A survey-systems integrator needs a small uncrewed catamaran. It fits each boat out for one client's lake, harbour or tailings pond, with that client's sonar or sampler aboard. Two people bring the boat in an estate car, carry it down a bank, open it out and launch it in fresh or salt water. It follows lines by itself or by radio. It must turn on the spot, run backwards, cross weed and shallows, and show its state by lights along both sides.

Crews fly to distant sites with spare battery packs. Opening, stowing and changing packs must need no tools.

Every boat also carries two instruments:

- A laser scanner, 105 x 102 mm in plan, 162 mm high, 1.1 kg, with M5 threads in its sides. It looks out over the deck.
- A satellite receiver, 155 mm across, 0.52 kg, with three M5 threads on a 68 mm circle. It needs a clear sky.

| Need | Target |
|---|---|
| Boats a year | 40 |
| Client's payload | 10 kg |
| Thrust in still water | 40 N |
| Running time at survey pace | 2.5 h |
| Size afloat, without antennas and instruments | at most 1500 x 1100 mm |
| Size stowed, likewise | at most 1500 x 650 x 400 mm |
| Mass, without client's payload | at most 40 kg |
| Draught, laden | at most 200 mm |
| Holed once below water, laden | afloat within 5 degrees of level |
| Electronics and battery | IP65 |
| Turning parts | out of reach of a 12 mm test finger |
| Spare packs | accepted as ordinary air freight |

The designer's answer:

**What the brief loads**

The boat weighs 30.2 kg with its instruments, and 40.2 kg laden. The hardest ordinary event is setting it down on one hull: 40.2 x 9.81 = 394 N. I take 400 N, or 200 N for each of the two arms that carry a hull.

**Decisions**

1. *Wide afloat, narrow in the car.* Each hull is 231 mm wide over its rub strip. Fixed hulls within 650 mm would stand 419 mm apart. Mine stand 750 mm apart, and resistance to heel grows with the square: (419/750)² = 0.31. So the hulls must move. Folded up onto the deck, they would lie where the scanner, the receiver and the antennas stand. They swing down and inward by 85 degrees instead, and lie under the chassis. Unbolted hulls would need tools and loose leads.

2. *The fold.* The pivot is 241 mm from the centreline and the hull's centre 375 mm, a lever of 134 mm. The set-down load gives 400 x 0.134 = 53.6 N m. A stop pin at each arm, 34.2 mm from the pivot, takes 53.6 / 0.0342 / 2 = 784 N. With the arm's own 200 N added at its angle, the pivot takes about 920 N.
   - Pivots and stops are the same 12 mm stainless pin, screwed to a cross plate. A 5 mm cheek ties their inner ends together but stands on the pins alone, so I let the cross plate's end carry the whole landing load. The pin's 8 mm pilot, bored 5 mm for its screw, has 31 mm² and 43 mm³. That gives 920 / 31 = 30 MPa in shear. The arm's middle is 7.4 mm away, so bending is 920 x 7.4 / 43 = 158 MPa even if the clamped shoulder gave no help, under 316's yield of about 205 MPa. The ABS shells may add 2.3 kg, which makes it about 165 MPa. A jolt can double that to 330 MPa, so the pins are of duplex stainless 1.4462, with a yield of at least 450 MPa, and must be drop-tested in the boat.
   - The arms are 12 mm 6061 plate, which takes two 5 mm deep bushes and the cover's M4 threads in its edge.
   - A sprung 10 mm index pin locks each side by hand. When the boat is lifted it holds the side's 9 N m at 22 mm, or 410 N.

3. *Thrust without a propeller below the keel.* Laden, the boat draws an estimated 149 mm. A 100 mm propeller under the keel would pass the 200 mm limit. Each hull has a reversible water jet instead. At 4,800 rpm, 4.5 l/s through a 36 mm outlet leaves at 4.4 m/s, for 4.5 x 4.4 = 19.8 N, just under half the target. So the controller's full speed is 4,850 rpm, for 19.8 x (4,850/4,800)² = 20.2 N, or about 20 N. One jet alone turns the boat with 20 x 0.375 = 7.5 N m, so there is no rudder.

4. *Motor in the water, not in the hull.* A motor in a dry room needs a shaft through the skin, and a worn seal then floods the hull. Mine is sealed in an anodised pod inside a flooded tunnel, so a worn seal costs a motor and not the boat. The tunnels take 1.4 litres of buoyancy each.
   - Full thrust needs 0.184 N m at 4,850 rpm. The motor is rated 0.2 N m in this cooling and gives 0.02 N m/A, so it draws 9.2 A. The 8% in hand rests on an estimated torque, so the motor's heat at full thrust must be measured. The driver is limited to 12 A, or 0.24 N m.
   - There is no reducer. Two 696 bearings take the 20 N thrust, one in each direction.
   - The pump draws 0.7 l/min along the pod. That carries off the motor's 30 W with 30 / (0.0117 x 4186) = 0.6 K of rise.

5. *Hulls for 80 a year.* A pontoon is symmetrical, so one hull tool and one deck tool serve both sides. Vacuum-formed ABS suits 80 of each. Injection tools 1.3 m long don't suit that number, and hand-laid carbon would be lighter but means 160 lay-ups. The hull is 2.75 mm thick and the deck 2.4 mm, glued at a 10 mm flange. Tunnel, transom block and trunk are ABS too, so they can be solvent-welded.

6. *Staying up when holed.* Three bulkheads make four rooms in each pontoon. Four foam blocks, each 296 x 108 x 48 mm = 1.5 litres, and a 2.2 litre stern block limit what the three rooms behind the bow room can take in. The bow room has no foam.

7. *Battery.* At cruise the jets take 66 W each and everything else 35 W: 167 W. Two strings of nickel-metal hydride F cells give 14.4 V x 29 Ah = 418 Wh. Lithium would be lighter, but a pack of this size flies as dangerous goods. The pack drops onto four posts and is held by spring clips. The bow posts stand closer together, so it seats one way only. Bare contacts could short-circuit on a flight, so each pack comes with a nylon cap, which is screwed into its plug's M18 sleeve by hand. The model shows the pack plugged in, so the cap isn't among its pieces and must be ordered with each pack.

8. *Chassis.* Two bent rails and two cut cross plates frame a sealed electronics box, with the battery above it and an open payload bay behind. The bay has eight M5 clearance holes and a 40 mm cable port. The scanner hangs in its removable cover, and the receiver stands on the cover on a 124 mm mast.

**How the pieces are made**

- Chassis sheet, covers, brackets and cases: 5052, laser-cut and bent, then powder-coated. Box and battery case are welded before coating.
- Arms, cheeks and cross plates: cut 6061 plate with reamed pin seats.
- Intake duct and nozzle: printed nylon powder. The duct bends and changes from oval to round, which a mould could only release with loose cores.
- Pod, shaft and rotor hub: turned. Impeller: milled acetal; its three blades don't overlap, so a three-axis mill reaches both faces.
- Bought: motors, drivers, bearings, seals, index pins, cells, computer, radios, wet-mate connectors and antennas.

**Leads that must fold**

Each thruster lead leaves the tower at the back of the box, passes the rail and a 24 mm hole in the stern arm, and drops down a 25 mm bore trunk into the flooded tunnel. Each opening passes its plug. The light lead leaves the rail 222 mm ahead of midships. The battery's lead lifts out with the pack, and nothing crosses above it.

**Assembly and service**

1. Build the pods and test them for leaks; add duct and impeller.
2. Weld the tunnel parts into the hull, add bulkheads and foam, glue on the deck and test for leaks.
3. Put each jet in from below, then fit nozzle and grate. For service, with those and two hanger screws off and its lead unplugged, it slides 41.5 mm forward and drops out through the bottom.
4. Close the electronics box and bolt the chassis round it.
5. Bolt arms and lit covers to the pontoons, hang them on their pins and check the leads' slack through the whole fold.
6. Fit payload cover, battery and antennas.

**Check against the brief**

| Target | Verdict |
|---|---|
| 40 a year | Met: no process needs a larger batch |
| 10 kg payload | The bay's floor carries it at about 46 MPa, where 5052 yields at about 90 MPa even beside a weld; the rest of the load path is to be tested |
| 40 N | To be tested; 2 x 20.2 = 40.4 N worked out at 4,850 rpm, while the pack gives 13.9 V |
| 2.5 h | To be tested; 418 / 167 = 2.5 h from a new, full pack, with no reserve for ageing. An aged pack falls short, so room for more cells must be worked out |
| Afloat 1500 x 1100 | Met: 1354 x 981 mm |
| Stowed 1500 x 650 x 400 | Met: 1354 x 566 x 357 mm, over screw heads and battery handle |
| 40 kg | Met: 30.2 kg; the ABS shells may bring it to about 32.5 kg, so weigh the first boat |
| Draught 200 mm | To be tested; estimate 149 mm |
| Holed once | Not met yet: estimate within 3 degrees with one room flooded, to be tested. A hole across a bulkhead opens two rooms and isn't covered: the rooms need more foam, worked out for two flooded neighbours, at some cost in mass |
| IP65 | To be tested |
| 12 mm finger | Met: grate slots are 6 mm, and the largest circle between the nozzle's vanes is 11.3 mm |
| Air freight | To be confirmed with the carrier; the cell type suits, and a cap guards the plug against short circuits |
| No tools | Met: index pins, spring clips and a hand-turned plug |
| Lines, radio, state lights | Not shown: the hardware is aboard, but its software isn't part of this design and has yet to be written |
| Weed | To be tested; if running astern doesn't clear the grate, its bars must change |
| Salt water | To be tested; stainless screws can corrode the pods, so anodes or insulation must be added |
| Instruments' view | Only the two antennas rise above the receiver. Each hides 18 mm at 199 mm, or 5 degrees, from the scanner: the buyer must agree, or they move |

**What I accept**

- Without instruments or payload the boat floats an estimated 2.8 degrees down by the bow, with only 19 mm of water over the pump.
- Full thrust takes 128 / 9.2 = 13.9 V of the 14.4 V, so it fades as the pack empties and then misses 40 N. A motor winding with more rpm per volt must be chosen, and its current checked. Full thrust also shortens a run to 418 / 291 = 1.4 hours.
- The instruments' 12 V supply sags once the battery is below 12.5 V.
- Seal and tail bush are wetted by the water they run in: the jets may run dry for seconds only.
- The power button cuts the drives. There is no separate emergency stop and no leak sensor; water at the stern drains shows a leak in the stern room only. A stop button on the hand radio must cut the supply of both motor drivers without software. Loss of its signal must stop the jets only under hand steering, so that the boat can still follow lines by itself; beyond the radio's range the button can't stop it. The circuit is still to be worked out: it must tell a stop from a lost signal, and break 2 x 12 = 24 A.
- The battery comes out before the boat is lifted and folded.

**Open points**

The model that follows doesn't have these changes yet:
- Holding up release: radio stop, extra foam, more cells, the new motor winding, and anodes or insulation for the pods.

design.py (build123d, millimetres) builds the pieces and their assembly, and ends with product, the parts list, where each made piece names the folder of its shop programs. Its other words: bodies: what moves as one, the first standing still; joins: how the copies of a body hold; joints: a tree, each at 0 in the pose drawn; after: joints that move first; holds_by: the pair that keeps a setting, or hand, or load; lifted: off the floor for this move; stops: copies that meet at the end of a range; cables: drawn only; order: each copy with the way it comes from, and how far; show: about six seconds of the product at work; carries: the load of its use; yearly: how many are made in a year; spec: the ratings, loads, sizes and flows of such a product; drives: what moves each axis; tools: tool points with their payload. Part 1 of 4:

FILE: design.py
import math
from functools import cache

from build123d import *


# ---------------------------------------------------------------- pontoon
# x runs aft from the middle of the chassis, y to starboard, z up from the keel.
HULL_Y = 375  # centre of each pontoon
HULL_WALL = 2.75
DECK_WALL = 2.4
GLUE = 0.1  # bond line
BOW, STERN = -680, 593  # the rim's line runs between these
RIM_BEAM, RIM_AFT, RIM_NOSE = 113, 95, 25  # the flange's half breadths, and the radius of its nose
FORE_BODY, AFT_BODY = -175, 60  # the sides are parallel between these
TRANSOM, TRANSOM_DRAFT = 578, 2  # at the height of the keel
KEEL_FLAT, KEEL_RISE = (-150, 160), 2  # level length, and the angle of the run aft of it
STEM_HEAD = (-664, 196)
SHEER_KNUCKLE, SHEER_Z, SHEER_RISE, SHEER_FALL = 440, 158, 44, 0.125
# Lines of the hull, from the keel up: height amidships, height at the stem, half breadth amidships and aft, radius at nose and transom, corner setback
HULL_LINES = [
    (0, 80, 62, 55, 13, 14, 7),  # chine
    (71, 104, 71, 64, 12, 14, 4),  # lower step
    (77, 112, 82, 70, 13, 20, 5),
    (109, 145, 89, 75, 13, 16, 4),  # upper step
    (115, 153, 99, 81, 14, 22, 5),
]
FLANGE, FLANGES_T = 10, HULL_WALL + GLUE + DECK_WALL  # width and thickness of the glued flange
SHOULDER = (7, 12, 5)  # the deck's edge: inset, height amidships and at the bow
RIDGE = ((351, 192), (-659, 215))
RIDGE_HALF = 8
STERN_FACET = 0.18  # slope of the flat aft deck
WELL_X, WELL_D, WELL_Z, WELL_DRAFT = 390, 66, 173, 30  # round well where the thruster's lead leaves the deck: its floor, and the lean of its wall
TRUNK, TRUNK_HOLE = (30, 2.5), 32  # the lead's tube, which opens into the jet tunnel, and the deck's wide hole for it
BOSS = (38, 19, 3)  # the collar that seals the tube to the well's floor, and to the tunnel: across, high, and the round of its top
BUNG = (27, 3, 12)  # cap, its height, and the length in the tube
RUBBER_GRIP = 0.5  # interference of the bung
SEAT_Z = {-1: 198, 1: 183}  # flats across the ridge for the bow and stern brackets
SEAT_FROM, SEAT_TO, SEAT_RAMP = 274, {-1: 340, 1: 372}, 25
SEAT_BOLTS = [(x, y) for x in (288, 312) for y in (-28, 28)]
JET_Z = 50
TRANSOM_HOLE, TRANSOM_BOLT_HOLE = 52, 4  # wide of the jet's spigot and of the nozzle's screws: the formed skin locates neither
INTAKE = (322, 554, 60)  # opening in the bottom, through which the jet goes in and out: from, to, width
TUNNEL_FROM, TUNNEL_HALF, TUNNEL_ROOF, TUNNEL_WALL = 311, 42.5, 94, 3  # inside of the jet's flooded room: front and half width at keel height
TUNNEL_DRAFT, TUNNEL_ROUNDS = 3, (16, 8, 3)  # radii of its front corners, its roof's edge and its foot
TUNNEL_FLANGE = (303, 561.5, 49)  # from, to, half width: its open end laps the transom block
FRAME = (313, 41, 8, 15)  # round the opening, inside the tunnel: from, half width, thickness, radius
FRAME_BOLTS = [(326 + 55 * k, y) for k in range(5) for y in (-35.5, 35.5)]
BLOCK_X, BLOCK_HEEL = INTAKE[1], 5  # front face of the transom block, and its round where floor and transom meet
BLOCK_EAR = (48, 21, 5, 6.5)  # its ears shut the gaps under the tunnel's round feet: half width, top, length, radius at the root
DRAINS, DRAIN_DEPTH, DRAIN_WAY = [(y, 28) for y in (-34, 34)], 14, (565, 5)  # one for each bilge: y and z; depth in the block; x and size of the cross hole
DRAIN_PLUG, DRAIN_INSERT = (8, 12, 13), (9, 8)  # thread, its length and the washer; M8 heat-set insert
RUB_T, RUB_GRIP, RUB_END = 2, 5, 585  # edge trim over the flanges; it ends at the lip
LIP_KNEE, LIP_TIP, LIP_ANGLE, LIP_BEND, LIP_CORNER = 590.5, 600, 50, 2, 4  # at the stern both flanges turn up as one lip
HARD_POINT, HARD_POINT_THREAD, HARD_POINT_DRILL = (44, 76, 12), 8.2, 9.5  # blind, so that the deck stays tight
BREATHER_X, BREATHER_HOLE = 100, 6.2  # under the side cover
BULKHEAD_X, BULKHEAD_T = 300, 4  # three tight bulkheads: with any one room flooded, the laden boat floats within 3 degrees of level
BULKHEAD_VENT_Z = 162  # membrane vents, which pass air and no water
FOAM, FOAM_PLACES = (108, 48), [(-1, 84), (1, 12), (1, 60), (1, 108)]  # closed-cell blocks of 35 kg/m3: width and height; room and underside
STERN_FOAM, STERN_FOAM_HALF, STERN_FOAM_HOLE = (310, 466, 568, 167), 68, 40  # on the tunnel, round the trunk: from, knuckle, to, top

# ---------------------------------------------------------------- water jet
# Full thrust: 4,850 rpm on a 58 mm pitch drive 4.55 l/s through the 36 mm outlet, 4.5 m/s and 20 N a jet. Impeller and shaft seal
# take 0.184 N m, which is 9.2 A in the motor and 128 W from the battery. Cruise: 3,900 rpm and 13 N, for 0.12 N m and 66 W.
# The motor runs dry in a sealed pod, which the water in the tunnel cools: an O-ring shuts its can, a lip seal its shaft, and a potted
# penetrator its lead. No shaft passes the hull. Seal and tail bush are wetted, so the jet may run out of water for seconds only.
# The flooded tunnels, 1.4 litres each, trim the boat. Bare, it floats 121 deep and 2.8 degrees down by the bow, with 19 of water over
# pump and outlet; with its sensors, 126 deep and 2 degrees, with 32 over them; with 10 kg in the bay, 149 deep and nearly level.
# The transom block's bore and a hanger under the tunnel's roof locate the jet. The skin may come out from 2 to 4 thick: the sponge
# between duct and grate takes that up in the bottom, and the end gap in the nozzle's socket in the transom.
PUMP_BORE, SPIGOT_D, SPIGOT_FROM, SPIGOT_END = 45, 49.6, BLOCK_X, 586
BLOCK_BORE, SPIGOT_GAP = 50.2, 1.5
HANGER_X, HANGER_Y, HANGER, HANGER_ARM = 409, 24, (12, 60, 10), (9, 7)  # the screws; the hanger; width and thickness of the duct's arms
MOUTH = (408, 520, 46)  # oval mouth of the duct: from, to, width
DUCT_SWEEP = [((404, 10), (526, 7)), ((445, 31), (515, 18)), ((483, 56), (516, 24)), ((514, 70), (526, 26.7))]  # roof and lip, x and z
DUCT_END, DUCT_WALL, DUCT_FOOT, DUCT_FOOT_T = 540, 3.5, (400, 528, 57), 3
INTAKE_GASKET_T, INTAKE_GAP = 6, 4  # closed-cell EPDM sponge, squeezed by a third
JET_FACE, JET_PILOT = 425, (20, 4)  # where the pod seats on the duct, and its pilot
JET_FLANGE, JET_FLANGE_T, JET_BOLT_R = 52, 10, 22.5
NOZZLE_BOLTS = [(y, JET_Z + z) for y in (-30, 30) for z in (-11, 11)]
GRATE, GRATE_T, GRATE_SLOT, GRATE_PITCH = (308, 566, 88), 3, 6, 9.5  # it laps the opening all round: from, to, width
FLOOD_X, FLOOD_SLOT = 342, (30, 4)  # the tunnel fills and drains here
BLEED_X, BLEED = 440, 3  # through this hole the pump draws 0.7 l/min along the pod, which carries off the motor's 30 W with under 1 K of rise
NOZZLE_D, OUTLET, OUTLET_X, VANES = 56, 36, 630, 8  # no finger passes between eight vanes
HOOD_ROOT, HOOD_NOSE, HOOD_X, HOOD_WALL = (72, 24), (61, 15), 671, 2.5  # height and radius at each end
IMPELLER_X, IMPELLER_D, HUB_D, HUB_L = 548, 44, 18, 24
BLADES, BLADE_PITCH, BLADE_WRAP, BLADE_T, BLADE_FROM, BLADE_ROOT = 3, 58, 78, 2, 4.7, 4.2
DRIVE_PIN, DRIVE_PIN_L, PIN_SLOT = 2, 12, 3
SHAFT_D, SHAFT_TO, SHAFT_HOLE = 6, 594, 13  # the hole in the duct passes the drive pin
TAIL_BUSH, TAIL_PLAY = (4, 5.5, 9.5, 0.75, 5.25), 0.04  # bore, housing bore, flange, its thickness, and the length in the housing
TAIL_X, THREAD_TO, TAIL_SEAT, FLUSH_HOLE = 587, 584, 9, 4  # the pump's pressure drives water through the bush and out at the hub's tip
# The pod. Lengths along it count from the can's nose.
CAN_D, CAN_L, CAN_NOSE, CAN_FLANGE, CAN_ROOM = 38, 54, 8, 4, 22  # radius of its nose; its flange; the bore in which the leads are spliced
SHIELD_T, SHIELD_SPIGOT, SHIELD_HOLE = 5, 4, 8
O_RING, O_RING_SEAT = (32, 2), (37.2, 1.5)  # squeezed by a quarter
BEARING, INNER_RING, BEARING_AT, BEARING_PLAY = (15, 5), 8.9, (4, 51), 0.2  # 696; the front one takes the thrust ahead, the aft one astern
SEAL, SEAL_GRIP = (12, 4), 0.1  # radial shaft seal, packed with grease between its lips
STATOR, STATOR_AT, WINDINGS = (32, 18.8, 22), 24, (28, 3)  # the stack: outside, bore, length; the end turns: outside, length
ROTOR, BOND = (18, 10), 0.04  # outside and bore; the play of a bonded seat
ROTOR_HUB, ROTOR_PIN_AT = (8.5, 12, 3), 18  # its ends, which meet the inner rings only; its collar; the length of its front end
SPRING_PIN_D, SPRING_PIN_L = DRIVE_PIN, 10  # the hub's slotted spring pin, ISO 8752
SPRING_PIN_WALL, SPRING_PIN_CHAMFER, SPRING_PIN_SLOT = 0.4, 0.45, 0.24
PENETRATOR, PENETRATOR_AT, PENETRATOR_SEAT = (8, 6, 11, 12), 14, (17, 14)  # thread M8 x 1, its length, flats, height; its flat's height and width
POD_X = JET_FACE - SHIELD_T - CAN_L
SHAFT_FROM = POD_X + BEARING_AT[0]

# ---------------------------------------------------------------- folding sides (starboard; y and z)
PIVOT, STOP, FOLD = (241, 237), (220, 264), 85  # folded, the boat is 564 wide and the hulls lie just under the belly
ARM_X, ARM_T, ARM_HUB, ARM_HEEL = 340, 12, 38, 205
PIN_D, PIN_PILOT = 12, (8, 4.5)
BUSH = (14, 20, 1, 5)  # housing bore, flange, its thickness, and the length in the bore
END_PLAY, TRACK_PLAY = 0.4, 0.5  # along the pivot, and between the stop pin and the arm's cut quadrant
# The index pin holds 26 N m against a side's 9. Its knob lies under the pivot, where cover and hull pass it with room for a finger.
LOCK_R, LOCK_ANGLE, LOCK_PIN, LOCK_TRAVEL, LOCK_THREAD = 22, -115, 10, 8, (16, 26)
LOCK_HOLE, LOCK_GAP = 10.5, 0.7
CHEEK_T = 5
ARM_BOLTS = [(307, 44), (307, 14), (357, 22)]  # y, and height over the bracket's sole
ARM_CABLE, ARM_CABLE_HOLE = (370, 228), 24  # passes the thruster cable's plug
BRACKET_T, BRACKET_FOOT, SHIM_T = 3, 62, 1.5
COVER = [(276, 269), (344, 269), (442, 221), (459, 181)]  # outer face
COVER_T, COVER_END, COVER_FRONT_SKIRT = 1.5, ARM_X + ARM_T, 25
COVER_NOTCH = (243, 277, 308)  # x inside, x at the edge, y
COVER_SCREW_X, COVER_SCREWS = ARM_X + ARM_T / 2, [(0, 14), (0, 55), (1, 18), (1, 93)]  # facet, and distance along it
WINDOW, WINDOW_PITCH, WINDOWS, WINDOW_DROP = (68, 9), 119, 6, 12.5
BOW_LIGHT = (365, 236)
LENS, LAMP_POCKET, BOARD_POCKET = (84, 14, 8), (70, 9), (80, 11, 5)  # each lens is a cup, in which its board is potted
LENS_FRONT = 1
BOW_LENS_L, BOW_LENS_SCREWS = 100, (-46, 46)  # an M3 screw at each end of the bow light holds its lens by an ear behind the arm
LIGHT_BOARD, PCB_T = (78, 10), 1.6
LIGHT_LEAD, LIGHT_PAD_X = 3.2, 4.6  # three-core lead, soldered on

# ---------------------------------------------------------------- chassis
CROSS_X, CROSS_T = ARM_X + ARM_T + BUSH[2] + END_PLAY, 5
FLOOR_Z, DECK_Z = 216, 297
CROSS_HALF, CROSS_FLAT, CROSS_EDGE_Z = 276, 199, 272
RAIL_Y, RAIL_T, RAIL_LEDGE = 180, 2, 161
GUSSET_ROOT, GUSSET_TIP = {-1: 152, 1: 185}, 76  # lengths at bow and stern
RAIL_STUDS = [(191, 234), (191, 279)]
GROMMETS = {"light": (-222, 278), "thruster": (285, 245)}  # x and z in the rail
GROMMET_SIZES = {"light": (12, 8, 15), "thruster": (25, 19, 31)}  # hole, bore, flange: each hole passes its cable's plug
HANDLE_SPAN, HANDLE_RISE, HANDLE_D, HANDLE_BEND, HANDLE_Z, HANDLE_THREAD = 198, 37, 10, 16, 257, 11
FERRULE = (14, 3)
HANDLE_PLATE = (240, 36, 3)  # backs the rail behind a side handle
BELLY_Z, BELLY_HALF, BELLY_T = 173, 86, 2
LEDGE_Z = FLOOR_Z + RAIL_T
BOX_FROM, BOX_TO, BOX_LIP = -330, 16, 145  # trough of the electronics box
BOX_FRAME = (-351, 38, 175, 4)  # from, to, half width, thickness
BOX_OPEN_HALF, LID_HALF, LID_T = 126, 160, 2
GASKET_T, GASKET_GAP = 3, 2  # closed-cell EPDM sponge, squeezed by a third; the screws clamp through spacers
SPACER, SPACER_GRIP = (4.3, 8), 7.7  # the gaskets' holes keep the spacers captive
LID_Z = LEDGE_Z + BOX_FRAME[3] + GASKET_GAP
LID_BOLTS = [(x, y) for x in (-343, 30) for y in (-120, -40, 40, 120)] + [(x, y) for x in (-315, -227, -139, -51) for y in (-153, 153)]
TOWER_X, TOWER, TOWER_HALF, TOWER_CAP = -5, (50, 70, 4), 152, 2  # 50 x 70 x 4 tube
TOWER_Z = LID_Z + LID_T
TOWER_TOP, TOWER_AFT = TOWER_Z + TOWER[1], TOWER_X + TOWER[0] / 2
TOWER_WINDOW = (34, 280)
UPPER_ROW, LOWER_ROW, PORT_PITCH = 277, 247, 46  # two staggered rows, with a finger's room between the plugs
PORTS = {port: ((k - 3) * PORT_PITCH, LOWER_ROW) for k, port in enumerate(("port light", "port thruster", "serial 1", "Ethernet", "serial 2", "starboard thruster", "starboard light"))}
PORTS |= {port: ((k - 2.5) * PORT_PITCH, UPPER_ROW) for k, port in enumerate(("compass", "USB 1", "USB 2", "USB 3", "battery"))}  # the battery's lies in the strip's notch
SOCKET_THREAD, SOCKET_HOLE = 16, 16.5  # M16 x 1.5 bulkhead connectors
TAPPED_PORTS = {port: place for port, place in PORTS.items() if port != "battery"}
POWER_THREAD, POWER_FLAT, D_PLAY, D_CORNER = 18, 8, 0.1, 2.5  # the battery's socket, M18 x 1, is clocked by its flat in a D-hole
TOWER_VENT = (2.5 * PORT_PITCH, UPPER_ROW)
BUTTON_THREAD, PUCK_THREAD = 19, 12
ANTENNA_Y, ANTENNA_TOP, PUCK_Y = 138, 773, -45
BUTTON_Y = 8  # beside the puck antenna
TOP_HALF, TOP_T = 176, 3
STRIP, STRIP_HALF = (-29.5, 41, 2), 168  # the battery's lead drops in between the strip and the rail and cover
STRIP_EASE = 14  # its starboard corners are cut back for that lead
STRIP_NOTCH = (14, 100)
POST_Y, POST_D, POST_TIP, POST_THREAD = 169, 10, 6, 12
BATTERY_PIN, PAYLOAD_PIN = (18, 1, 7), (26, 1.4, 10)  # length or ring, wire, and how far the post stands out
PIN_EYE, PIN_BEND, PIN_NECK, PIN_GRIP = 3, 2, 2, 0.3  # the battery's R-clip: radii of eye and bends, neck from the leg, and preload
BATTERY_POSTS, PAYLOAD_POSTS = (-342, -44), (110, 240)
KEY_POST_Y = 166  # the bow pair stands closer, so that the battery seats one way only
COVER_FIT = 6.4  # the payload cover is located by two holes to port and two cross slots to starboard
BAY_FROM, BAY_TO = 44, 348
PAYLOAD_COVER = (50, 352)

# ---------------------------------------------------------------- electronics
TRAY, TRAY_X, TRAY_Z = (336, 162, 2), -157, BELLY_Z + BELLY_T
TRAY_STUDS = [(x, y) for x in (-300, -8) for y in (-72, 72)]
STANDOFF_L = 8
BOARD_Z = TRAY_Z + STANDOFF_L
CONTROLLER, CONTROLLER_X = (120, 140), -118
CONTROLLER_HOLES = [(x, y) for x in (-55, 55) for y in (-65, 0, 65)]
CONTROLLER_PLUGS = {"battery": (46, 14), "button": (46, 34), "port drive": (46, -46), "starboard drive": (46, -28), "port pulse": (32, -63), "starboard pulse": (32, 63),
                    "port light": (16, -63), "starboard light": (16, 63), "serial 1": (0, -63), "serial 2": (0, 63), "computer": (-38, -63), "radio": (-18, -63),
                    "inertial": (-54, 21), "satellite": (-54, 37), "receiver": (-54, 52)}
COMPUTER, COMPUTER_X = (72, 100), -282  # Pico-ITX
COMPUTER_HOLES = [(x, y) for x in (-33, 33) for y in (-47, 47)]
MODULES = {"Network radio": ((-212, -48), (40, 57, 14)), "Satellite module": ((-212, 30), (34, 22, 8)), "Hand radio receiver": ((-212, 60), (40, 24, 12))}
DRIVER, DRIVER_AT = (26, 52, 13), (-34, 46)

# ---------------------------------------------------------------- battery
BATTERY_X, BATTERY_L = -191, 320
CASE, CASE_T, CASE_Z, CASE_RIM = (278, 296), 2, 230, 4
RIM_Z = DECK_Z - TOP_T - GASKET_GAP - CASE_RIM
CASE_STUDS = [(x, y) for x in (-150, 150) for y in (-120, 0, 120)] + [(x, y) for x in (-100, 0, 100) for y in (-160, 160)]
VENT_X, HANDLE_X, ELBOW = 129, -3, (33, 275)  # the feed-through's leads come in above the cells
CELL, CELL_GAP, CELL_Y, PAD_T = (33, 91), (0.3, 3), -4.4, 3  # size F
THERMISTOR = (4, 15)  # one in the middle of each string, in the valley between two sticks
END_PLATE, END_PAD, END_PAD_X, SIDE_PAD = (268, 36, 1.5), (70, 34, 10), 90, (270, 34, 5)
END_NOTCH = (30, 10)  # passes the feed-through's nut and leads
TOP_PAD_T, TOP_PADS, FUSE = 15, 2, (22, 60, 12)

# ---------------------------------------------------------------- sensors on the payload cover
KNOB_X, KNOB, KNOB_THREAD = 65, (26, 14), 8
KNOB_DISH, KNOB_FLUTES = (17, 2.5), (12, 4, 14.2, 8)  # its top's recess; number of flutes, their diameter, radius and length
SCANNER_X, SCANNER, SCANNER_Z = 138, (105, 102, 106), 252
SCANNER_BOLTS = [(-8, 344), (42, 344)]  # M5 in its sides
SCANNER_STUDS = [(31, 68), (45, 68)]
JUNCTION_X, JUNCTION_Y, JUNCTION, JUNCTION_BASE = 252, 6, (82, 82, 55), 24
JUNCTION_CORNERS = [(x, y) for x in (-34, 34) for y in (-34, 34)]
JUNCTION_BOLTS, GLAND_Z, JUNCTION_DROP = JUNCTION_CORNERS[::3], 22, (0, 26)
MAST_X, MAST, MAST_H = 314, 32, 124
MAST_HEAD, RECEIVER_BOLT_R, MAST_BOLT_Y = (84, 4), 34, 9  # the receiver's three M5 mounting holes
CORNER_BRACKET = (21, 18, 4, 13)  # leg, width, thickness, hole from the corner
RECEIVER, RECEIVER_LEAD_ANGLE = (155, 80), -115
# The compass hangs under the cover's aft end, over 350 from cells, drivers and motors.
INERTIAL_AT, INERTIAL, INERTIAL_EARS = (325, -55), (24, 36, 11), (48, 12, 3)  # its ears: span of the holes, width and thickness

CLEAR = {3: 3.4, 4: 4.5, 5: 5.5, 6: 6.6, 8: 9}
CLINCH = {4: (5.4, 7.9), 5: (6.4, 8.7)}  # hole and body of a self-clinching nut
LOW, HIGH = (Align.CENTER, Align.CENTER, Align.MIN), (Align.CENTER, Align.CENTER, Align.MAX)


# ================================================================ sketch helpers


def polar(radius, angle, centre=(0, 0)):
    return centre[0] + radius * math.cos(math.radians(angle)), centre[1] + radius * math.sin(math.radians(angle))


def outline(*corners):
    """A face through corners (x, y) or (x, y, radius)."""
    points, edges, ends = [Vector(*c[:2]) for c in corners], [], []
    for k, (p, corner) in enumerate(zip(points, corners)):
        radius = corner[2] if len(corner) > 2 else 0
        u, v = (points[k - 1] - p).normalized(), (points[(k + 1) % len(points)] - p).normalized()
        half = math.acos(max(-1, min(1, u.dot(v)))) / 2
        back = radius / math.tan(half)
        ends.append((p + u * back, p + v * back))
        if radius:
            edges.append(Edge.make_three_point_arc(ends[-1][0], p + (u + v).normalized() * radius * (1 / math.sin(half) - 1), ends[-1][1]))
    edges += [Edge.make_line(a[1], b[0]) for a, b in zip(ends, ends[1:] + ends[:1])]
    face = Face(Wire(edges))
    return face if face.normal_at().Z > 0 else -face


def beside(points, distance):
    """The polyline that runs distance to the left of the given one."""
    ways = [(Vector(*b) - Vector(*a)).normalized() for a, b in zip(points, points[1:])]
    lefts = [Vector(-w.Y, w.X) for w in (ways[0], *ways, ways[-1])]
    return [tuple(Vector(*p) + (a + b) * (distance / (1 + a.dot(b))))[:2] for p, a, b in zip(points, lefts, lefts[1:])]


def bent(points, thickness, radius):
    """The section of a bent sheet that lies to the left of the points."""
    turns = [(Vector(*b) - Vector(*a)).cross(Vector(*c) - Vector(*b)).Z > 0 for a, b, c in zip(points, points[1:], points[2:])]
    near = [0, *(radius + thickness * left for left in turns), 0]
    far = [0, *(radius + thickness * (not left) for left in turns), 0]
    return outline(*[(*p, r) for p, r in zip(points, near)], *[(*p, r) for p, r in zip(beside(points, thickness), far)][::-1])


def panel(x0, x1, half, radius=3):
    return outline(*[(x, y, radius) for x, y in ((x0, -half), (x1, -half), (x1, half), (x0, half))])


def oval(x0, x1, width):
    """A face within four tangent arcs."""
    a, b, end = (x1 - x0) / 2, width / 2, width / 3
    side = ((a - end) ** 2 + b**2 - end**2) / (2 * (b - end))
    x, y = polar(end, math.degrees(math.atan2(side - b, a - end)), (a - end, 0))
    points = [(x, -y), (a, 0), (x, y), (0, b), (-x, y), (-a, 0), (-x, -y), (0, -b), (x, -y)]
    return Pos((x0 + x1) / 2, 0) * Face(Wire([Edge.make_three_point_arc(*points[k : k + 3]) for k in range(0, 8, 2)]))


def half_section(*corners):
    """A face in the XZ plane through (radius, z) corners, to be revolved about Z."""
    return Plane.XZ * outline(*corners)


def holes(places, d):
    """Circles of diameter d, to be extruded."""
    return [Pos(*p) * Face(Wire.make_circle(d / 2)) for p in places]


def cut_through(plane, faces, reach=30):
    """The solids that cut the faces through whatever lies within reach of the plane."""
    return [Solid.extrude(plane.offset(-reach) * f, plane.z_dir * 2 * reach) for f in faces]


def drilled(d, depth):
    """A blind hole along z, with the drill's point."""
    return Solid.revolve(half_section((0, 0), (d / 2, 0), (d / 2, depth), (0, depth + 0.3 * d)), 360, Axis.Z)


def mirrored(part):
    with BuildPart() as other:
        add(part)
        mirror(about=Plane.XZ, mode=Mode.REPLACE)
    return other.part


def closed(faces):
    """The solid that lofted faces enclose."""
    return Solid(Shell(faces))


# ================================================================ pontoon


def keel(x):
    if x > KEEL_FLAT[1]:
        return (x - KEEL_FLAT[1]) * math.tan(math.radians(KEEL_RISE))
    return STEM_HEAD[1] * max((x - KEEL_FLAT[0]) / (STEM_HEAD[0] - KEEL_FLAT[0]), 0) ** 3


def stem(z):
    return KEEL_FLAT[0] + (STEM_HEAD[0] - KEEL_FLAT[0]) * (z / STEM_HEAD[1]) ** (1 / 3)


def transom(z):
    return TRANSOM + z * math.tan(math.radians(TRANSOM_DRAFT))


def sheer(x):
    """Height of the flange's underside: it sweeps up to the bow, and falls aft of a soft knuckle."""
    past = x - SHEER_KNUCKLE
    return SHEER_Z + SHEER_RISE * max(past / (BOW - SHEER_KNUCKLE), 0) ** 2.3 - SHEER_FALL * (past + math.hypot(past, 25)) / 2


def breadth(x, bow, nose, beam, aft):
    """Half breadth of a line in plan: an arc fore and an arc aft of the parallel body."""
    run, length, drop = (FORE_BODY - x, FORE_BODY - bow - nose, beam - nose) if x < FORE_BODY else (max(x - AFT_BODY, 0), TRANSOM - AFT_BODY, beam - aft)
    bend = 2 * drop / (length**2 + drop**2)
    return beam - bend * run**2 / (1 + math.sqrt(1 - (bend * run) ** 2))


STATIONS = [0, 0.02, 0.05, 0.08, 0.1, 0.12, 0.14, 0.17, *(0.2 + 0.04 * k for k in range(19)), 0.95, 0.98, 1]
RUNS = (slice(0, 5), slice(4, 4 + len(STATIONS)), slice(3 + len(STATIONS), None))  # transom corner, side, nose


def line(bow, nose, beam, aft, end, corner, height):
    """The starboard half of a line round the pontoon, from the transom to the stem."""
    half = lambda x: breadth(x, bow, nose, beam, aft)
    plan = [(end - corner + corner * math.cos(a), half(end - corner) - corner + corner * math.sin(a)) for a in (k * math.pi / 8 for k in range(4))]
    entry = math.atan(half(bow + nose + 0.5) - half(bow + nose - 0.5))
    first = bow + (nose - 1) * (1 - math.sin(entry))
    plan += [(x, half(x)) for x in (end - corner + (first - end + corner) * s for s in STATIONS)]
    radius = (half(first) - 1) / math.cos(entry)
    for k in range(1, 5):
        a = entry + (math.pi / 2 - entry) * k / 4
        plan.append((first - radius * (math.sin(a) - math.sin(entry)), 1 + radius * math.cos(a)))
    return [Vector(x, y, height(x)) for x, y in plan]


def rim_line(inset, height, corner=10, end=STERN):
    return line(BOW + inset, RIM_NOSE - inset, RIM_BEAM - inset, RIM_AFT - inset, end - inset, corner, height)


def lip(x):
    """Height of the lip's underside."""
    return sheer(LIP_KNEE - 3) + max(x - LIP_KNEE, 0) * math.tan(math.radians(LIP_ANGLE))


def under_lip(offset, margin):
    """The wedge under the lip, or under a face that lies offset above its underside."""
    crest, half = LIP_TIP + 6, RIM_BEAM + margin
    (x0, z0), knee, top, end = beside([(x, lip(min(x, crest))) for x in (LIP_KNEE - 4.5, LIP_KNEE, crest, STERN + margin)], offset)
    section = outline((x0, z0 - 15), (end[0], z0 - 15), end, top, (*knee, LIP_BEND + FLANGES_T - offset), (x0, z0))
    return Solid.extrude(Plane.XZ.offset(-half) * section, (0, -2 * half, 0))


def headings(row):
    steps = [(b - a) / (b - a).length ** 2 for a, b in zip(row, row[1:])]
    return [Vector(0, 1, 0), *((a + b).normalized() for a, b in zip(steps, steps[1:])), Vector(0, -1, 0)]


def faired(lines, setbacks, offset):
    """The lines with their corners eased, and moved by offset along the skin's normal: groups of one or three."""
    groups = []
    for j, row in enumerate(lines):
        ways = [(p - a, b - p) for a, p, b in zip(lines[max(j - 1, 0)], row, lines[min(j + 1, len(lines) - 1)])]
        share = lambda w, h: w * min(setbacks[j] / max(w.cross(h).length, 0.1), 0.46)
        legs = [(share(u, h), share(v, h)) for (u, v), h in zip(ways, headings(row))]
        group = []
        for t in (0, 0.5, 1) if setbacks[j] else (0,):
            points = [p - u * (1 - t) ** 2 + v * t**2 for p, (u, v) in zip(row, legs)]
            across = [u * (1 - t) + v * t for u, v in legs] if setbacks[j] else [u + v for u, v in ways]
            group.append([p + c.cross(h).normalized() * offset for p, h, c in zip(points, headings(points), across)])
        groups.append(group)
    return groups


def loop_edges(row):
    """A line and its mirror image as eight edges: three to starboard, three to port, transom and stem."""
    port = [Vector(p.X, -p.Y, p.Z) for p in row]
    knots = (list(range(5)), STATIONS, list(range(5)))
    return [Edge.make_spline(side[run], parameters=u) for side in (row, port) for run, u in zip(RUNS, knots)] + [Edge.make_line(port[k], row[k]) for k in (0, -1)]


def plug(lines, setbacks, offset, base, margin):
    """The solid under a skin lofted through the lines, from its crown or keel to an apron round the flange, and on to the level base."""
    groups = faired(lines, setbacks, offset)
    edge, wide = groups[-1][0], RIM_BEAM + margin
    rise = edge[RUNS[1]][15].Z - sheer(edge[RUNS[1]][15].X)
    aft, fore = STERN + margin, BOW - margin
    plan = [(aft, edge[0].Y + (wide - edge[0].Y) * k / 4) for k in range(4)] + [(aft + (fore - aft) * s, wide) for s in STATIONS] + [(fore, wide + (1 - wide) * k / 4) for k in range(1, 5)]
    groups += [[[Vector(x, y, sheer(x) + rise) for x, y in plan]], [[Vector(x, y, base) for x, y in plan]]]
    loops = [[loop_edges(row) for row in group] for group in groups]
    faces = [Face.make_surface_from_curves(*loops[0][0][k : k + 4 : 3]) for k in range(3)] + [Face(Wire(loops[-1][0]))]
    for lower, upper in zip(loops, loops[1:]):
        faces += [Face.make_surface_from_curves(a, b) for a, b in zip(lower[-1], upper[0])]
        if len(upper) == 3:
            faces += Shell.make_loft([Wire(edges) for edges in upper]).faces()
    return closed(faces)


def hull_lines():
    lines = []
    for z, top, beam, aft, nose, corner, _ in HULL_LINES:
        bow = stem(top)
        height = keel if z == 0 else lambda x: z + (top - z) * max(x / bow, 0) ** 3
        if z == 0:  # the flat of the bottom
            lines.append(line(bow + 12, 2, beam - 16, aft - 16, transom(keel(TRANSOM)) - 16, 3, keel))
        lines.append(line(bow, nose, beam, aft, transom(height(TRANSOM)), corner, height))
    return [*lines, rim_line(FLANGE, sheer), rim_line(-3, sheer, 22)], [0, *(row[-1] for row in HULL_LINES), 4, 0]


@cache
def hull_plug(offset, margin):
    with BuildPart() as hull:
        add(plug(*hull_lines(), offset, 240 + margin, margin))
        add(under_lip(offset, margin + 2), mode=Mode.SUBTRACT)
    return hull.part


def ridge(x):
    (x0, z0), (x1, z1) = RIDGE
    return z0 + (z1 - z0) * (x - x0) / (x1 - x0)


def deck_lines():
    inset, high, low = SHOULDER
    flange = lambda x: sheer(x) + FLANGES_T
    edge = lambda x: flange(x) + high - (high - low) * max(x / BOW, 0) ** 3
    crown = line(BOW + FLANGE + inset + 14, RIDGE_HALF - 4, RIDGE_HALF, RIDGE_HALF, TRANSOM - 60, 3, ridge)
    return [crown, rim_line(FLANGE + inset, edge, 8), rim_line(FLANGE, flange), rim_line(-3, flange, 22)], [0, 4, 2, 0]


@cache
def deck_plug(offset, margin):
    """The deck's outside, or with an offset its inside: a low roof, cut by the stern facet, with the lip, the well and two seats."""
    with BuildPart() as deck:
        add(plug(*deck_lines(), -offset, 120 - margin, margin))
        with BuildSketch(Plane.XZ):
            x, z = RIDGE[0][0], RIDGE[0][1] - offset * math.hypot(1, STERN_FACET)
            Polygon((x - 40, z + 40 * STERN_FACET), (STERN, z - (STERN - x) * STERN_FACET), (STERN, 230), (x - 40, 230), align=None)
        extrude(amount=RIM_BEAM, both=True, mode=Mode.SUBTRACT)
        add(under_lip(FLANGES_T - offset, margin - 2))
        with Locations((WELL_X, 0, WELL_Z - offset)):
            r = WELL_D / 2 + offset * math.tan(math.radians(45 - WELL_DRAFT / 2))
            Cone(r, r + 25 * math.tan(math.radians(WELL_DRAFT)), 25, align=LOW, mode=Mode.SUBTRACT)
        with BuildSketch(Plane.XZ):
            for end, z in SEAT_Z.items():
                lip, ramp = offset * math.tan(math.radians(SEAT_RAMP / 2)), 20 / math.tan(math.radians(SEAT_RAMP))
                near, far, low = SEAT_FROM - lip, SEAT_TO[end] + lip, z - offset
                Polygon(*[(end * x, h) for x, h in ((near, low), (far, low), (far + ramp, low + 20), (near - ramp, low + 20))][::end], align=None)
        extrude(amount=RIM_BEAM, both=True, mode=Mode.SUBTRACT)
    return deck.part


def rim_outline():
    """The trimmed edge of both flanges in plan."""
    row = [(p.X, p.Y) for p in rim_line(0, sheer, 3, LIP_KNEE)]
    _, side, nose = (row[run] for run in RUNS)
    knee, half = side[0], side[0][1] - 2
    with BuildSketch() as outline:
        with BuildLine():
            FilletPolyline((LIP_TIP, 0), (LIP_TIP, half), knee, radius=LIP_CORNER)
            TangentArc((AFT_BODY, RIM_BEAM), knee, tangent=(1, 0))
            Line((AFT_BODY, RIM_BEAM), (FORE_BODY, RIM_BEAM))
            TangentArc((FORE_BODY, RIM_BEAM), side[-1], tangent=(-1, 0))
            TangentArc((nose[-1][0], 0), side[-1], tangent=(0, 1))
            mirror(about=Plane.XZ)
        make_face()
    return outline.sketch


def intake_outline(gap=0):
    with BuildSketch() as outline:
        with Locations(((INTAKE[0] + INTAKE[1]) / 2, 0)):
            RectangleRounded(INTAKE[1] - INTAKE[0] - 2 * gap, INTAKE[2] - 2 * gap, 8 - gap)
    return outline.sketch


def make_hull():
    with BuildPart() as hull:
        extrude(rim_outline().moved(Pos(0, 0, -5)), amount=230, dir=(0, 0, 1))
        add(hull_plug(0, 25), mode=Mode.INTERSECT)
        add(hull_plug(HULL_WALL, 30), mode=Mode.SUBTRACT)
        extrude(intake_outline(), amount=30, dir=(0, 0, 1), mode=Mode.SUBTRACT)
        with Locations(Plane.YZ.offset(TRANSOM) * Pos(0, JET_Z)):
            Cylinder(TRANSOM_HOLE / 2, 20, mode=Mode.SUBTRACT)
        add(cut_through(Plane.YZ.offset(TRANSOM), holes(NOZZLE_BOLTS, TRANSOM_BOLT_HOLE), 10) + cut_through(bottom_plane(0), holes(FRAME_BOLTS, CLEAR[3]), 6), mode=Mode.SUBTRACT)
        with Locations(*drain_planes(0)):
            Cylinder(CLEAR[DRAIN_PLUG[0]] / 2, 4 * HULL_WALL, mode=Mode.SUBTRACT)
    return hull.part


def breather_plane():
    fall = ridge(0) - ridge(1)
    return Plane((BREATHER_X, 0, ridge(BREATHER_X)), x_dir=(1, 0, -fall), z_dir=(fall, 0, 1))


def make_deck():
    with BuildPart() as deck:
        extrude(rim_outline().moved(Pos(0, 0, 125)), amount=100, dir=(0, 0, 1))
        add(deck_plug(0, 25), mode=Mode.INTERSECT)
        add(deck_plug(DECK_WALL, 30), mode=Mode.SUBTRACT)
        with Locations(*[(end * x, y, z) for end, z in SEAT_Z.items() for x, y in SEAT_BOLTS]):
            Cylinder(CLEAR[5] / 2, 12, mode=Mode.SUBTRACT)
        with Locations((WELL_X, 0, WELL_Z)):
            Cylinder(TRUNK_HOLE / 2, 12, mode=Mode.SUBTRACT)
        with Locations(breather_plane()):
            Cylinder(BREATHER_HOLE / 2, 12, mode=Mode.SUBTRACT)
    return deck.part


def make_rub_strip():
    """Rubber edge trim over both flanges, from one end of the lip round the bow to the other."""
    top = FLANGES_T
    run = lambda inset, z: [loop_edges(rim_line(inset, lambda x: sheer(x) + z, 10, RUB_END + inset + 10))[k] for k in (1, 2, 7, 5, 4)]
    bead = [run(0, -RUB_T), run(-RUB_T - 0.5, top / 2), run(0, top + RUB_T)]
    jaws = [bead[-1], *(run(*p) for p in ((RUB_GRIP, top + RUB_T), (RUB_GRIP, top), (0, top), (0, 0), (RUB_GRIP, 0), (RUB_GRIP, -RUB_T))), bead[0]]
    faces = [Face.make_surface_from_curves(*edges) for pair in zip(jaws, jaws[1:]) for edges in zip(*pair)]
    faces += Shell.make_loft([Wire(edges) for edges in bead]).faces()
    ends = [e for face in faces for e in face.edges() if e.center().X > RUB_END - 0.01]
    return closed(faces + [Face(Wire([e for e in ends if e.center().Y * side > 0])) for side in (-1, 1)])


HARD_POINT_HOLES = [(x - BULKHEAD_X, y, HARD_POINT[2]) for x, y in SEAT_BOLTS]


def make_hard_point():
    with BuildPart() as plate:
        with BuildSketch():
            RectangleRounded(*HARD_POINT[:2], 5)
        extrude(amount=HARD_POINT[2])
        with Locations(*HARD_POINT_HOLES):
            Hole(5 / 2, HARD_POINT_THREAD)
    return plate.part


def hard_point_z(end):
    return SEAT_Z[end] - DECK_WALL - GLUE - HARD_POINT[2]


def crossing(rows, x):
    """Where the lines of a skin pass the station x: y and z."""
    points = []
    for row in rows:
        p, q = next((p, q) for p, q in zip(row, row[1:]) if q.X <= x < p.X)
        at = p + (q - p) * ((x - p.X) / (q.X - p.X))
        points.append((round(at.Y, 2), round(at.Z, 2)))
    return points


def make_bulkhead(end):
    """Cut to the inside of hull and deck, and bedded in adhesive all round. The bow and stern ones are notched for the hard points."""
    x = end * (BULKHEAD_X + BULKHEAD_T / 2)
    side = crossing([row for group in faired(*hull_lines(), HULL_WALL + 0.6)[1:-1] for row in group][:-1], x)
    side[0] = (side[0][0], round(keel(x) + HULL_WALL + 0.1, 2))
    roof = crossing([row for group in faired(*deck_lines(), -DECK_WALL - 0.3)[:-1] for row in group][:-1], end * BULKHEAD_X)[::-1]
    if end:
        (y0, z0), (y1, z1), seat, notch = *roof[-2:], SEAT_Z[end] - DECK_WALL - GLUE, HARD_POINT[1] / 2 + GLUE
        roof[-1:] = [(round(y0 + (y1 - y0) * (seat - z0) / (z1 - z0), 2), seat), (notch, seat), (notch, hard_point_z(end) - GLUE)]
    with BuildPart() as wall:
        with BuildSketch():
            add(outline(*side, *roof, *[(-y, z) for y, z in (side + roof)[::-1]]))
            add(holes([(0, BULKHEAD_VENT_Z)], 6), mode=Mode.SUBTRACT)
        extrude(amount=BULKHEAD_T)
    return wall.part


def make_bow_bulkhead():
    return make_bulkhead(-1)


def make_middle_bulkhead():
    return make_bulkhead(0)


def make_stern_bulkhead():
    return make_bulkhead(1)


FOAM_L = BULKHEAD_X - BULKHEAD_T


def make_flotation_foam():
    """One block lies in the room before the middle bulkhead, and three in the room that carries the payload."""
    with BuildPart() as foam:
        Box(FOAM_L, *FOAM, align=LOW)
    return foam.part


def stern_foam_section():
    """In x and z: level under the hard point and the well, then falling with the deck's facet."""
    (fore, knuckle, aft, top), sole = STERN_FOAM, TUNNEL_TOP + GLUE
    return [(fore, sole), (aft, sole), (aft, top - (aft - knuckle) * STERN_FACET), (knuckle, top), (fore, top)]


def make_stern_foam():
    """With the stern room flooded, its 2.2 litres keep the laden boat's stern up. The bilges beside the tunnel stay free to drain."""
    with BuildPart() as foam:
        extrude(Plane.XZ * outline(*stern_foam_section()), amount=STERN_FOAM_HALF, both=True)
        with Locations((WELL_X, 0, TUNNEL_TOP)):
            Cylinder(STERN_FOAM_HOLE / 2, STERN_FOAM[3], align=LOW, mode=Mode.SUBTRACT)
    return foam.part


# ================================================================ water jet


def bottom_plane(lift):
    """Parallel to the hull's bottom under the jet, with the boat's x and y."""
    rise = math.tan(math.radians(KEEL_RISE))
    return Plane((0, 0, -KEEL_FLAT[1] * rise), x_dir=(1, 0, rise), z_dir=(-rise, 0, 1)).offset(lift)


def transom_plane(shift):
    """Parallel to the transom, centred on the jet, facing aft."""
    return Plane((transom(JET_Z) + shift, 0, JET_Z), x_dir=(0, 1, 0), z_dir=(1, 0, -math.tan(math.radians(TRANSOM_DRAFT))))


def drain_planes(shift):
    """Parallel to the transom, centred on each drain, facing aft."""
    return [transom_plane(0).shift_origin((transom(z), y, z)).offset(shift) for y, z in DRAINS]


def on_jet(x):
    """Across the jet's axis at x, facing aft."""
    return Plane((x, 0, JET_Z), x_dir=(0, 1, 0), z_dir=(1, 0, 0))


JET_AXIS = Axis((0, 0, JET_Z), (1, 0, 0))
TUNNEL_SEAT = HULL_WALL + GLUE
JET_BOLTS = [polar(JET_BOLT_R, 45 + 90 * k) for k in range(4)]
INSERT = (4, 5)  # M3 heat-set insert
NOZZLE_LUG_X = transom(JET_Z) + 4
NOZZLE_INSERT_X = transom(JET_Z) - HULL_WALL - 0.8
TUNNEL_TOP, TRUNK_BORE, TRUNK_TOP = TUNNEL_ROOF + TUNNEL_WALL, TRUNK[0] - 2 * TRUNK[1], WELL_Z + GLUE + BOSS[1]
HANGER_Z = TUNNEL_ROOF - GLUE - HANGER[2]
HANGER_BOLTS = [(HANGER_X, -HANGER_Y), (HANGER_X, HANGER_Y)]


def tunnel_plug(offset, margin=0):
    """The tunnel's inside, or with an offset its outside, on a base that lies in the plane of the hull's floor."""
    corner, eaves, foot = TUNNEL_ROUNDS
    floor = bottom_plane(TUNNEL_SEAT + offset)
    with BuildPart() as room:
        extrude(panel(TUNNEL_FROM - offset, STERN, TUNNEL_HALF + offset, corner + offset), amount=TUNNEL_ROOF + offset, taper=TUNNEL_DRAFT)
        fillet(room.faces().sort_by(Axis.Z)[-1].edges(), eaves + offset)
        extrude(floor * panel(TUNNEL_FROM - margin, STERN + margin, TUNNEL_HALF + margin), amount=-30)
        if not offset:
            fillet([edge for face in room.faces() for wire in face.inner_wires() for edge in wire.edges()], foot)
    return room.part


def make_jet_tunnel():
    """A formed hood, open below and aft, of the hull's own ABS. It is solvent-welded to the floor round the intake frame, and over the transom block."""
    fore, aft, half = TUNNEL_FLANGE
    with BuildPart() as tunnel:
        with Locations(((fore + aft) / 2, 0, 0)):
            Box(aft - fore, 2 * half, 2 * TUNNEL_TOP, align=LOW)
        add(tunnel_plug(TUNNEL_WALL, 20), mode=Mode.INTERSECT)
        add(tunnel_plug(0, 25), mode=Mode.SUBTRACT)
        add(cut_through(Plane.XY.offset(TUNNEL_TOP), holes([(WELL_X, 0)], TRUNK_BORE), 2 * TUNNEL_WALL), mode=Mode.SUBTRACT)
    return tunnel.part


def make_intake_frame():
    """It backs the floor round the opening and holds the grate's inserts. It lies inside the tunnel, so no screw reaches a dry room."""
    fore, half, thick, corner = FRAME
    aft, inner = BLOCK_X - 0.5, INTAKE[2] / 2
    with BuildPart() as frame:
        with BuildSketch():
            add(outline((fore, -half, corner), (aft, -half), (aft, -inner), (INTAKE[0], -inner, 8), (INTAKE[0], inner, 8), (aft, inner), (aft, half), (fore, half, corner)))
            add(holes(FRAME_BOLTS, INSERT[0]), mode=Mode.SUBTRACT)
        extrude(amount=thick)
    return frame.part


BLOCK_SOLE, BLOCK_EAR_X = keel(BLOCK_X) + TUNNEL_SEAT, TUNNEL_FLANGE[1] + GLUE


def block_section(ears=False):
    """The tunnel's inside less a bond line, in y and z; behind the tunnel's end, with an ear at each foot."""
    half, top = lambda z: TUNNEL_HALF - GLUE - z * math.tan(math.radians(TUNNEL_DRAFT)), TUNNEL_ROOF - GLUE
    wide, high, _, root = BLOCK_EAR
    foot = [(wide, BLOCK_SOLE), (wide, high), (half(high), high, root)] if ears else [(half(BLOCK_SOLE), BLOCK_SOLE)]
    side = [*foot, (half(top), top, TUNNEL_ROUNDS[1] - GLUE)]
    return outline(*side, *[(-y, *rest) for y, *rest in side[::-1]])


def block_heel():
    """Where the block's sole, which rises with the floor, meets its aft face: x and z."""
    rise, lean = math.tan(math.radians(KEEL_RISE)), math.tan(math.radians(TRANSOM_DRAFT))
    length = (transom(BLOCK_SOLE) - TUNNEL_SEAT - BLOCK_X) / (1 - rise * lean)
    return BLOCK_X + length, BLOCK_SOLE + length * rise

def make_transom_block():
    """It plugs the tunnel's end and is welded flat to floor and transom. It has the jet's bore, the nozzle's blind inserts, and a way from each bilge to its drain plug."""
    side = outline((BLOCK_X, BLOCK_SOLE), (*block_heel(), BLOCK_HEEL), (transom(TUNNEL_TOP) - TUNNEL_SEAT, TUNNEL_TOP), (BLOCK_X, TUNNEL_TOP))
    with BuildPart() as block:
        extrude(Plane.YZ.offset(BLOCK_X) * block_section(), amount=30)
        extrude(Plane.YZ.offset(BLOCK_EAR_X) * block_section(ears=True), amount=BLOCK_EAR[2])
        extrude(Plane.XZ * side, amount=TUNNEL_FLANGE[2], both=True, mode=Mode.INTERSECT)
        revolve(on_jet(BLOCK_X) * half_section((0, 0), (BLOCK_BORE / 2 + 1, 0), (BLOCK_BORE / 2, 1), (BLOCK_BORE / 2, 30), (0, 30)), axis=JET_AXIS, mode=Mode.SUBTRACT)
        with Locations(*[Plane((NOZZLE_INSERT_X + 2, *p), z_dir=(-1, 0, 0)) for p in NOZZLE_BOLTS]):
            add(drilled(INSERT[0], INSERT[1] + 3.5), mode=Mode.SUBTRACT)
        with Locations(*[-plane for plane in drain_planes(0)]):
            add(drilled(DRAIN_INSERT[0], TUNNEL_SEAT + DRAIN_DEPTH), mode=Mode.SUBTRACT)
        with Locations(*[Plane((DRAIN_WAY[0], y, z), z_dir=(0, y, 0)) for y, z in DRAINS]):
            Cylinder(DRAIN_WAY[1] / 2, 10, align=LOW, mode=Mode.SUBTRACT)
    return block.part


def make_jet_hanger():
    """Welded under the tunnel's roof."""
    with BuildPart() as hanger:
        with BuildSketch():
            add(panel(HANGER_X - HANGER[0] / 2, HANGER_X + HANGER[0] / 2, HANGER[1] / 2, 2))
            add(holes(HANGER_BOLTS, INSERT[0]), mode=Mode.SUBTRACT)
        extrude(amount=HANGER[2])
    return hanger.part


def make_cable_trunk():
    """Its bore passes the thruster's plug."""
    with BuildPart() as trunk:
        with BuildSketch():
            Circle(TRUNK[0] / 2)
            Circle(TRUNK_BORE / 2, mode=Mode.SUBTRACT)
        extrude(amount=TRUNK_TOP - TUNNEL_TOP)
    return trunk.part


BOSS_BORE = TRUNK[0] + 2 * GLUE


def make_trunk_collar():
    (across, high, edge), bore = BOSS, BOSS_BORE / 2
    with BuildPart() as collar:
        revolve(half_section((bore + 0.6, 0), (across / 2, 0), (across / 2, high, edge), (bore, high), (bore, 0.6)), axis=Axis.Z)
    return collar.part


def waterway(grow):
    """Oval sections from the mouth in the bottom to the round pump bore."""
    radius = PUMP_BORE / 2 - 0.3
    sections = []
    for k, (roof, lip) in enumerate([*DUCT_SWEEP, ((DUCT_END, JET_Z + radius), (DUCT_END, JET_Z - radius))]):
        roof, lip = Vector(roof[0], 0, roof[1]), Vector(lip[0], 0, lip[1])
        long, wide = (roof - lip).normalized() * ((roof - lip).length / 2 + grow), Vector(0, (MOUTH[2] / 2 if k < 2 else radius) + grow, 0)
        half = lambda out: [(roof + lip) / 2 + long * math.cos(math.pi * i / 8) + out * math.sin(math.pi * i / 8) for i in range(9)]
        sections.append([Edge.make_spline(half(out), [out * (math.pi / 8), out * (-math.pi / 8)], parameters=list(range(9)), scale=False) for out in (wide, -wide)])
    walls = [Shell.make_loft([Wire([edge]) for edge in half]).face() for half in zip(*sections)]
    return closed([*walls, Face(Wire(sections[0])), Face(Wire(sections[-1]))])


def make_intake_duct():
    """Its spigot lies in the transom block, and two arms over the pod are screwed to the hanger. Its foot stands clear of the grate."""
    seat, (wide, thick) = HANGER[0], HANGER_ARM
    socket, deep, half = JET_PILOT[0] / 2 + 0.15, JET_PILOT[1] + 0.5, HANGER_Y + wide / 2
    with BuildPart() as duct:
        add(waterway(DUCT_WALL))
        split(bisect_by=bottom_plane(INTAKE_GAP + 1), keep=Keep.TOP)
        extrude(bottom_plane(INTAKE_GAP) * oval(*DUCT_FOOT), amount=DUCT_FOOT_T)
        barrel = PUMP_BORE / 2 + DUCT_WALL + 0.5
        revolve(on_jet(0) * half_section((0, DUCT_END - 1), (barrel, DUCT_END - 1), (barrel, SPIGOT_FROM), (SPIGOT_D / 2, SPIGOT_FROM), (SPIGOT_D / 2, SPIGOT_END - 0.8), (SPIGOT_D / 2 - 0.8, SPIGOT_END), (0, SPIGOT_END)), axis=JET_AXIS)
        with Locations(on_jet(JET_FACE)):  # the shaft's boss
            Cylinder(JET_FLANGE / 2, JET_FLANGE_T, align=LOW)
            Cone(16, 10, 60, align=LOW)
        extrude(Plane.YZ.offset(JET_FACE) * outline((0, JET_Z - 10), (half, HANGER_Z - 2 * thick), (half, HANGER_Z), (-half, HANGER_Z), (-half, HANGER_Z - 2 * thick)), amount=JET_FLANGE_T, dir=(1, 0, 0))
        with Locations(*[((x - seat / 2 + JET_FACE) / 2, y, HANGER_Z) for x, y in HANGER_BOLTS]):
            Box(JET_FACE - HANGER_X + seat / 2, wide, thick, align=HIGH)
        revolve(on_jet(JET_FACE) * half_section((0, 0), (socket + 0.5, 0), (socket, 0.5), (socket, deep), (0, deep)), axis=JET_AXIS, mode=Mode.SUBTRACT)
        add(waterway(0), mode=Mode.SUBTRACT)
        with Locations(on_jet(DUCT_END - 1.5)):
            Cylinder(PUMP_BORE / 2, 60, align=LOW, mode=Mode.SUBTRACT)
        with Locations(on_jet(JET_FACE)):
            Cylinder(SHAFT_HOLE / 2, 150, mode=Mode.SUBTRACT)
            with Locations(*JET_BOLTS):
                Cylinder(INSERT[0] / 2, INSERT[1] + 3, align=LOW, mode=Mode.SUBTRACT)
        with Locations((BLEED_X, 0, JET_Z)):
            Cylinder(BLEED / 2, JET_FLANGE / 2, align=LOW, mode=Mode.SUBTRACT)
        add(cut_through(Plane.XY.offset(HANGER_Z), holes(HANGER_BOLTS, CLEAR[3]), thick), mode=Mode.SUBTRACT)
    return duct.part


def make_intake_gasket():
    """Stuck on the grate, round the duct's mouth."""
    with BuildPart() as gasket:
        with BuildSketch():
            add(oval(*DUCT_FOOT))
            add(oval(*MOUTH), mode=Mode.SUBTRACT)
        extrude(amount=INTAKE_GASKET_T)
    return gasket.part


def make_intake_grate():
    """A skid plate with guard bars along the flow; it bears on the hull's skin. Its outer face is z = 0."""
    with BuildPart() as grate:
        with BuildSketch():
            add(panel(*GRATE[:2], GRATE[2] / 2, 8))
            for k in range(-2, 3):
                y = k * GRATE_PITCH
                with Locations(((MOUTH[0] + MOUTH[1]) / 2, y)):
                    SlotOverall(round((MOUTH[1] - MOUTH[0]) * math.sqrt(1 - (2 * y / MOUTH[2]) ** 2)), GRATE_SLOT, mode=Mode.SUBTRACT)
            with Locations(*[(FLOOD_X, k * GRATE_PITCH) for k in (-1, 0, 1)]):
                SlotOverall(*FLOOD_SLOT, mode=Mode.SUBTRACT)
        extrude(amount=GRATE_T)
        with Locations(*[Pos(*p) * Rot(180, 0, 0) for p in FRAME_BOLTS]):
            CounterSinkHole(CLEAR[3] / 2, 6.8 / 2, counter_sink_angle=90)
    return grate.part


def make_stator_nozzle():
    """Guide vanes round the tail bush, the nozzle, and the hood, shut at its nose, that keeps air out when the jet runs astern."""
    root, length = transom(JET_Z) - 2, OUTLET_X - SPIGOT_END
    foot, nose = Vector(root - 4, 0, HOOD_ROOT[0]), Vector(HOOD_X, 0, HOOD_NOSE[0])
    spine, reach = Plane(foot, x_dir=(0, 1, 0), z_dir=nose - foot), (nose - foot).length
    with BuildPart() as nozzle:
        for wall, mode in ((0, Mode.ADD), (HOOD_WALL, Mode.SUBTRACT)):
            revolve(spine * half_section((0, 0), (HOOD_ROOT[1] - wall, 0), (HOOD_NOSE[1] - wall, reach - wall, HOOD_NOSE[1] - 1 - wall), (0, reach - wall)), axis=Axis(foot, spine.z_dir), mode=mode)
        split(bisect_by=Plane.XY.offset(HOOD_NOSE[0]), keep=Keep.TOP)
        with Locations(on_jet(root)):
            Cylinder(NOZZLE_D / 2, SPIGOT_END + 4 - root, align=LOW)
        with Locations(on_jet(SPIGOT_END + 4)):
            Cone(NOZZLE_D / 2, OUTLET / 2 + 2.5, length - 4, align=LOW)
        with BuildSketch(on_jet(root)):
            RectangleRounded(69, 31, 4.5)
        extrude(amount=NOZZLE_LUG_X - root)
        split(bisect_by=transom_plane(0), keep=Keep.TOP)
        socket = SPIGOT_D / 2 + 0.15
        bore = half_section((0, -10), (socket, -10), (socket, SPIGOT_GAP), (PUMP_BORE / 2, SPIGOT_GAP), (PUMP_BORE / 2, 14), (OUTLET / 2, length), (OUTLET / 2, length + 50), (0, length + 50))
        revolve(on_jet(SPIGOT_END) * bore, axis=JET_AXIS, mode=Mode.SUBTRACT)
        revolve(on_jet(TAIL_X) * half_section((0, 0), (HUB_D / 2, 0), (HUB_D / 2, 11, 12), (FLUSH_HOLE / 2 + 1, 30), (0, 30)), axis=JET_AXIS)
        for k in range(VANES):
            vane = half_section((HUB_D / 2 - 1, 1), (PUMP_BORE / 2 + 1, 1), (PUMP_BORE / 2 + 0.5, 17), (HUB_D / 2 - 3, 17))
            extrude(on_jet(TAIL_X).location * Rot(0, 0, 90 + 360 / VANES * k) * vane, amount=0.8, both=True)
        with Locations(on_jet(TAIL_X)):
            add(drilled(TAIL_BUSH[1], TAIL_SEAT), mode=Mode.SUBTRACT)
            Cylinder(FLUSH_HOLE / 2, 30, align=LOW, mode=Mode.SUBTRACT)
        with Locations(*[Plane.YZ.offset(NOZZLE_LUG_X) * Pos(*p) for p in NOZZLE_BOLTS]):
            Cylinder(CLEAR[3] / 2, 8, align=HIGH, mode=Mode.SUBTRACT)
    return nozzle.part


def make_impeller():
    """Three helical blades that don't overlap, so that a three-axis mill reaches both faces. z points aft."""
    with BuildPart() as impeller:
        path = Edge.make_helix(BLADE_PITCH, BLADE_PITCH * BLADE_WRAP / 360, HUB_D / 2, center=(0, 0, BLADE_FROM))
        root, tip, low, high = HUB_D / 2 - 0.1, IMPELLER_D / 2 + 1, BLADE_FROM, BLADE_FROM + BLADE_T
        section = half_section((root, low - BLADE_ROOT - 0.1), (root, low, BLADE_ROOT), (tip, low), (tip, high), (root, high, BLADE_ROOT), (root, high + BLADE_ROOT + 0.1), (root - 1, high + BLADE_ROOT + 0.1), (root - 1, low - BLADE_ROOT - 0.1))
        blade = Solid.sweep(section, path, is_frenet=True)
        with PolarLocations(0, BLADES):
            add(blade)
        Cylinder(HUB_D / 2, HUB_L, align=LOW, rotation=(0, 0, -15))
        Cylinder(IMPELLER_D / 2, HUB_L, align=LOW, rotation=(0, 0, -15), mode=Mode.INTERSECT)
        Cylinder(SHAFT_D / 2, HUB_L, align=LOW, mode=Mode.SUBTRACT)
        with BuildSketch():
            SlotOverall(HUB_D - 3, DRIVE_PIN + 0.1)
        extrude(amount=PIN_SLOT, mode=Mode.SUBTRACT)
    return impeller.part


SHAFT_PINS = (ROTOR_PIN_AT - BEARING_AT[0], IMPELLER_X + PIN_SLOT - DRIVE_PIN / 2 - SHAFT_FROM)  # rotor hub and impeller
SHAFT_THREAD = (IMPELLER_X + HUB_L - 2 - SHAFT_FROM, THREAD_TO - SHAFT_FROM)
SHAFT_L, JOURNAL = SHAFT_TO - SHAFT_FROM, TAIL_BUSH[0] - TAIL_PLAY
SHAFT_FRONT = [(SHAFT_D / 2 - 0.4, 0), (SHAFT_D / 2, 0.8)]
SHAFT_TAIL = [(SHAFT_D / 2, SHAFT_THREAD[0] - 1.5), (5 / 2, SHAFT_THREAD[0]), (5 / 2, SHAFT_THREAD[1] - 0.5), (JOURNAL / 2, SHAFT_THREAD[1]), (JOURNAL / 2, SHAFT_L - 0.5), (JOURNAL / 2 - 0.5, SHAFT_L)]


def make_jet_shaft():
    """One shaft carries rotor and impeller, each on a cross pin."""
    with BuildPart() as shaft:
        revolve(half_section((0, 0), *SHAFT_FRONT, *SHAFT_TAIL, (0, SHAFT_L)), axis=Axis.Z)
        add(cut_through(Plane.YZ, holes([(0, z) for z in SHAFT_PINS], DRIVE_PIN)), mode=Mode.SUBTRACT)
    return shaft.part


CAN_BOLTS = [polar(JET_BOLT_R, angle) for angle in (0, 180)]  # they keep the pod shut while it is off the duct
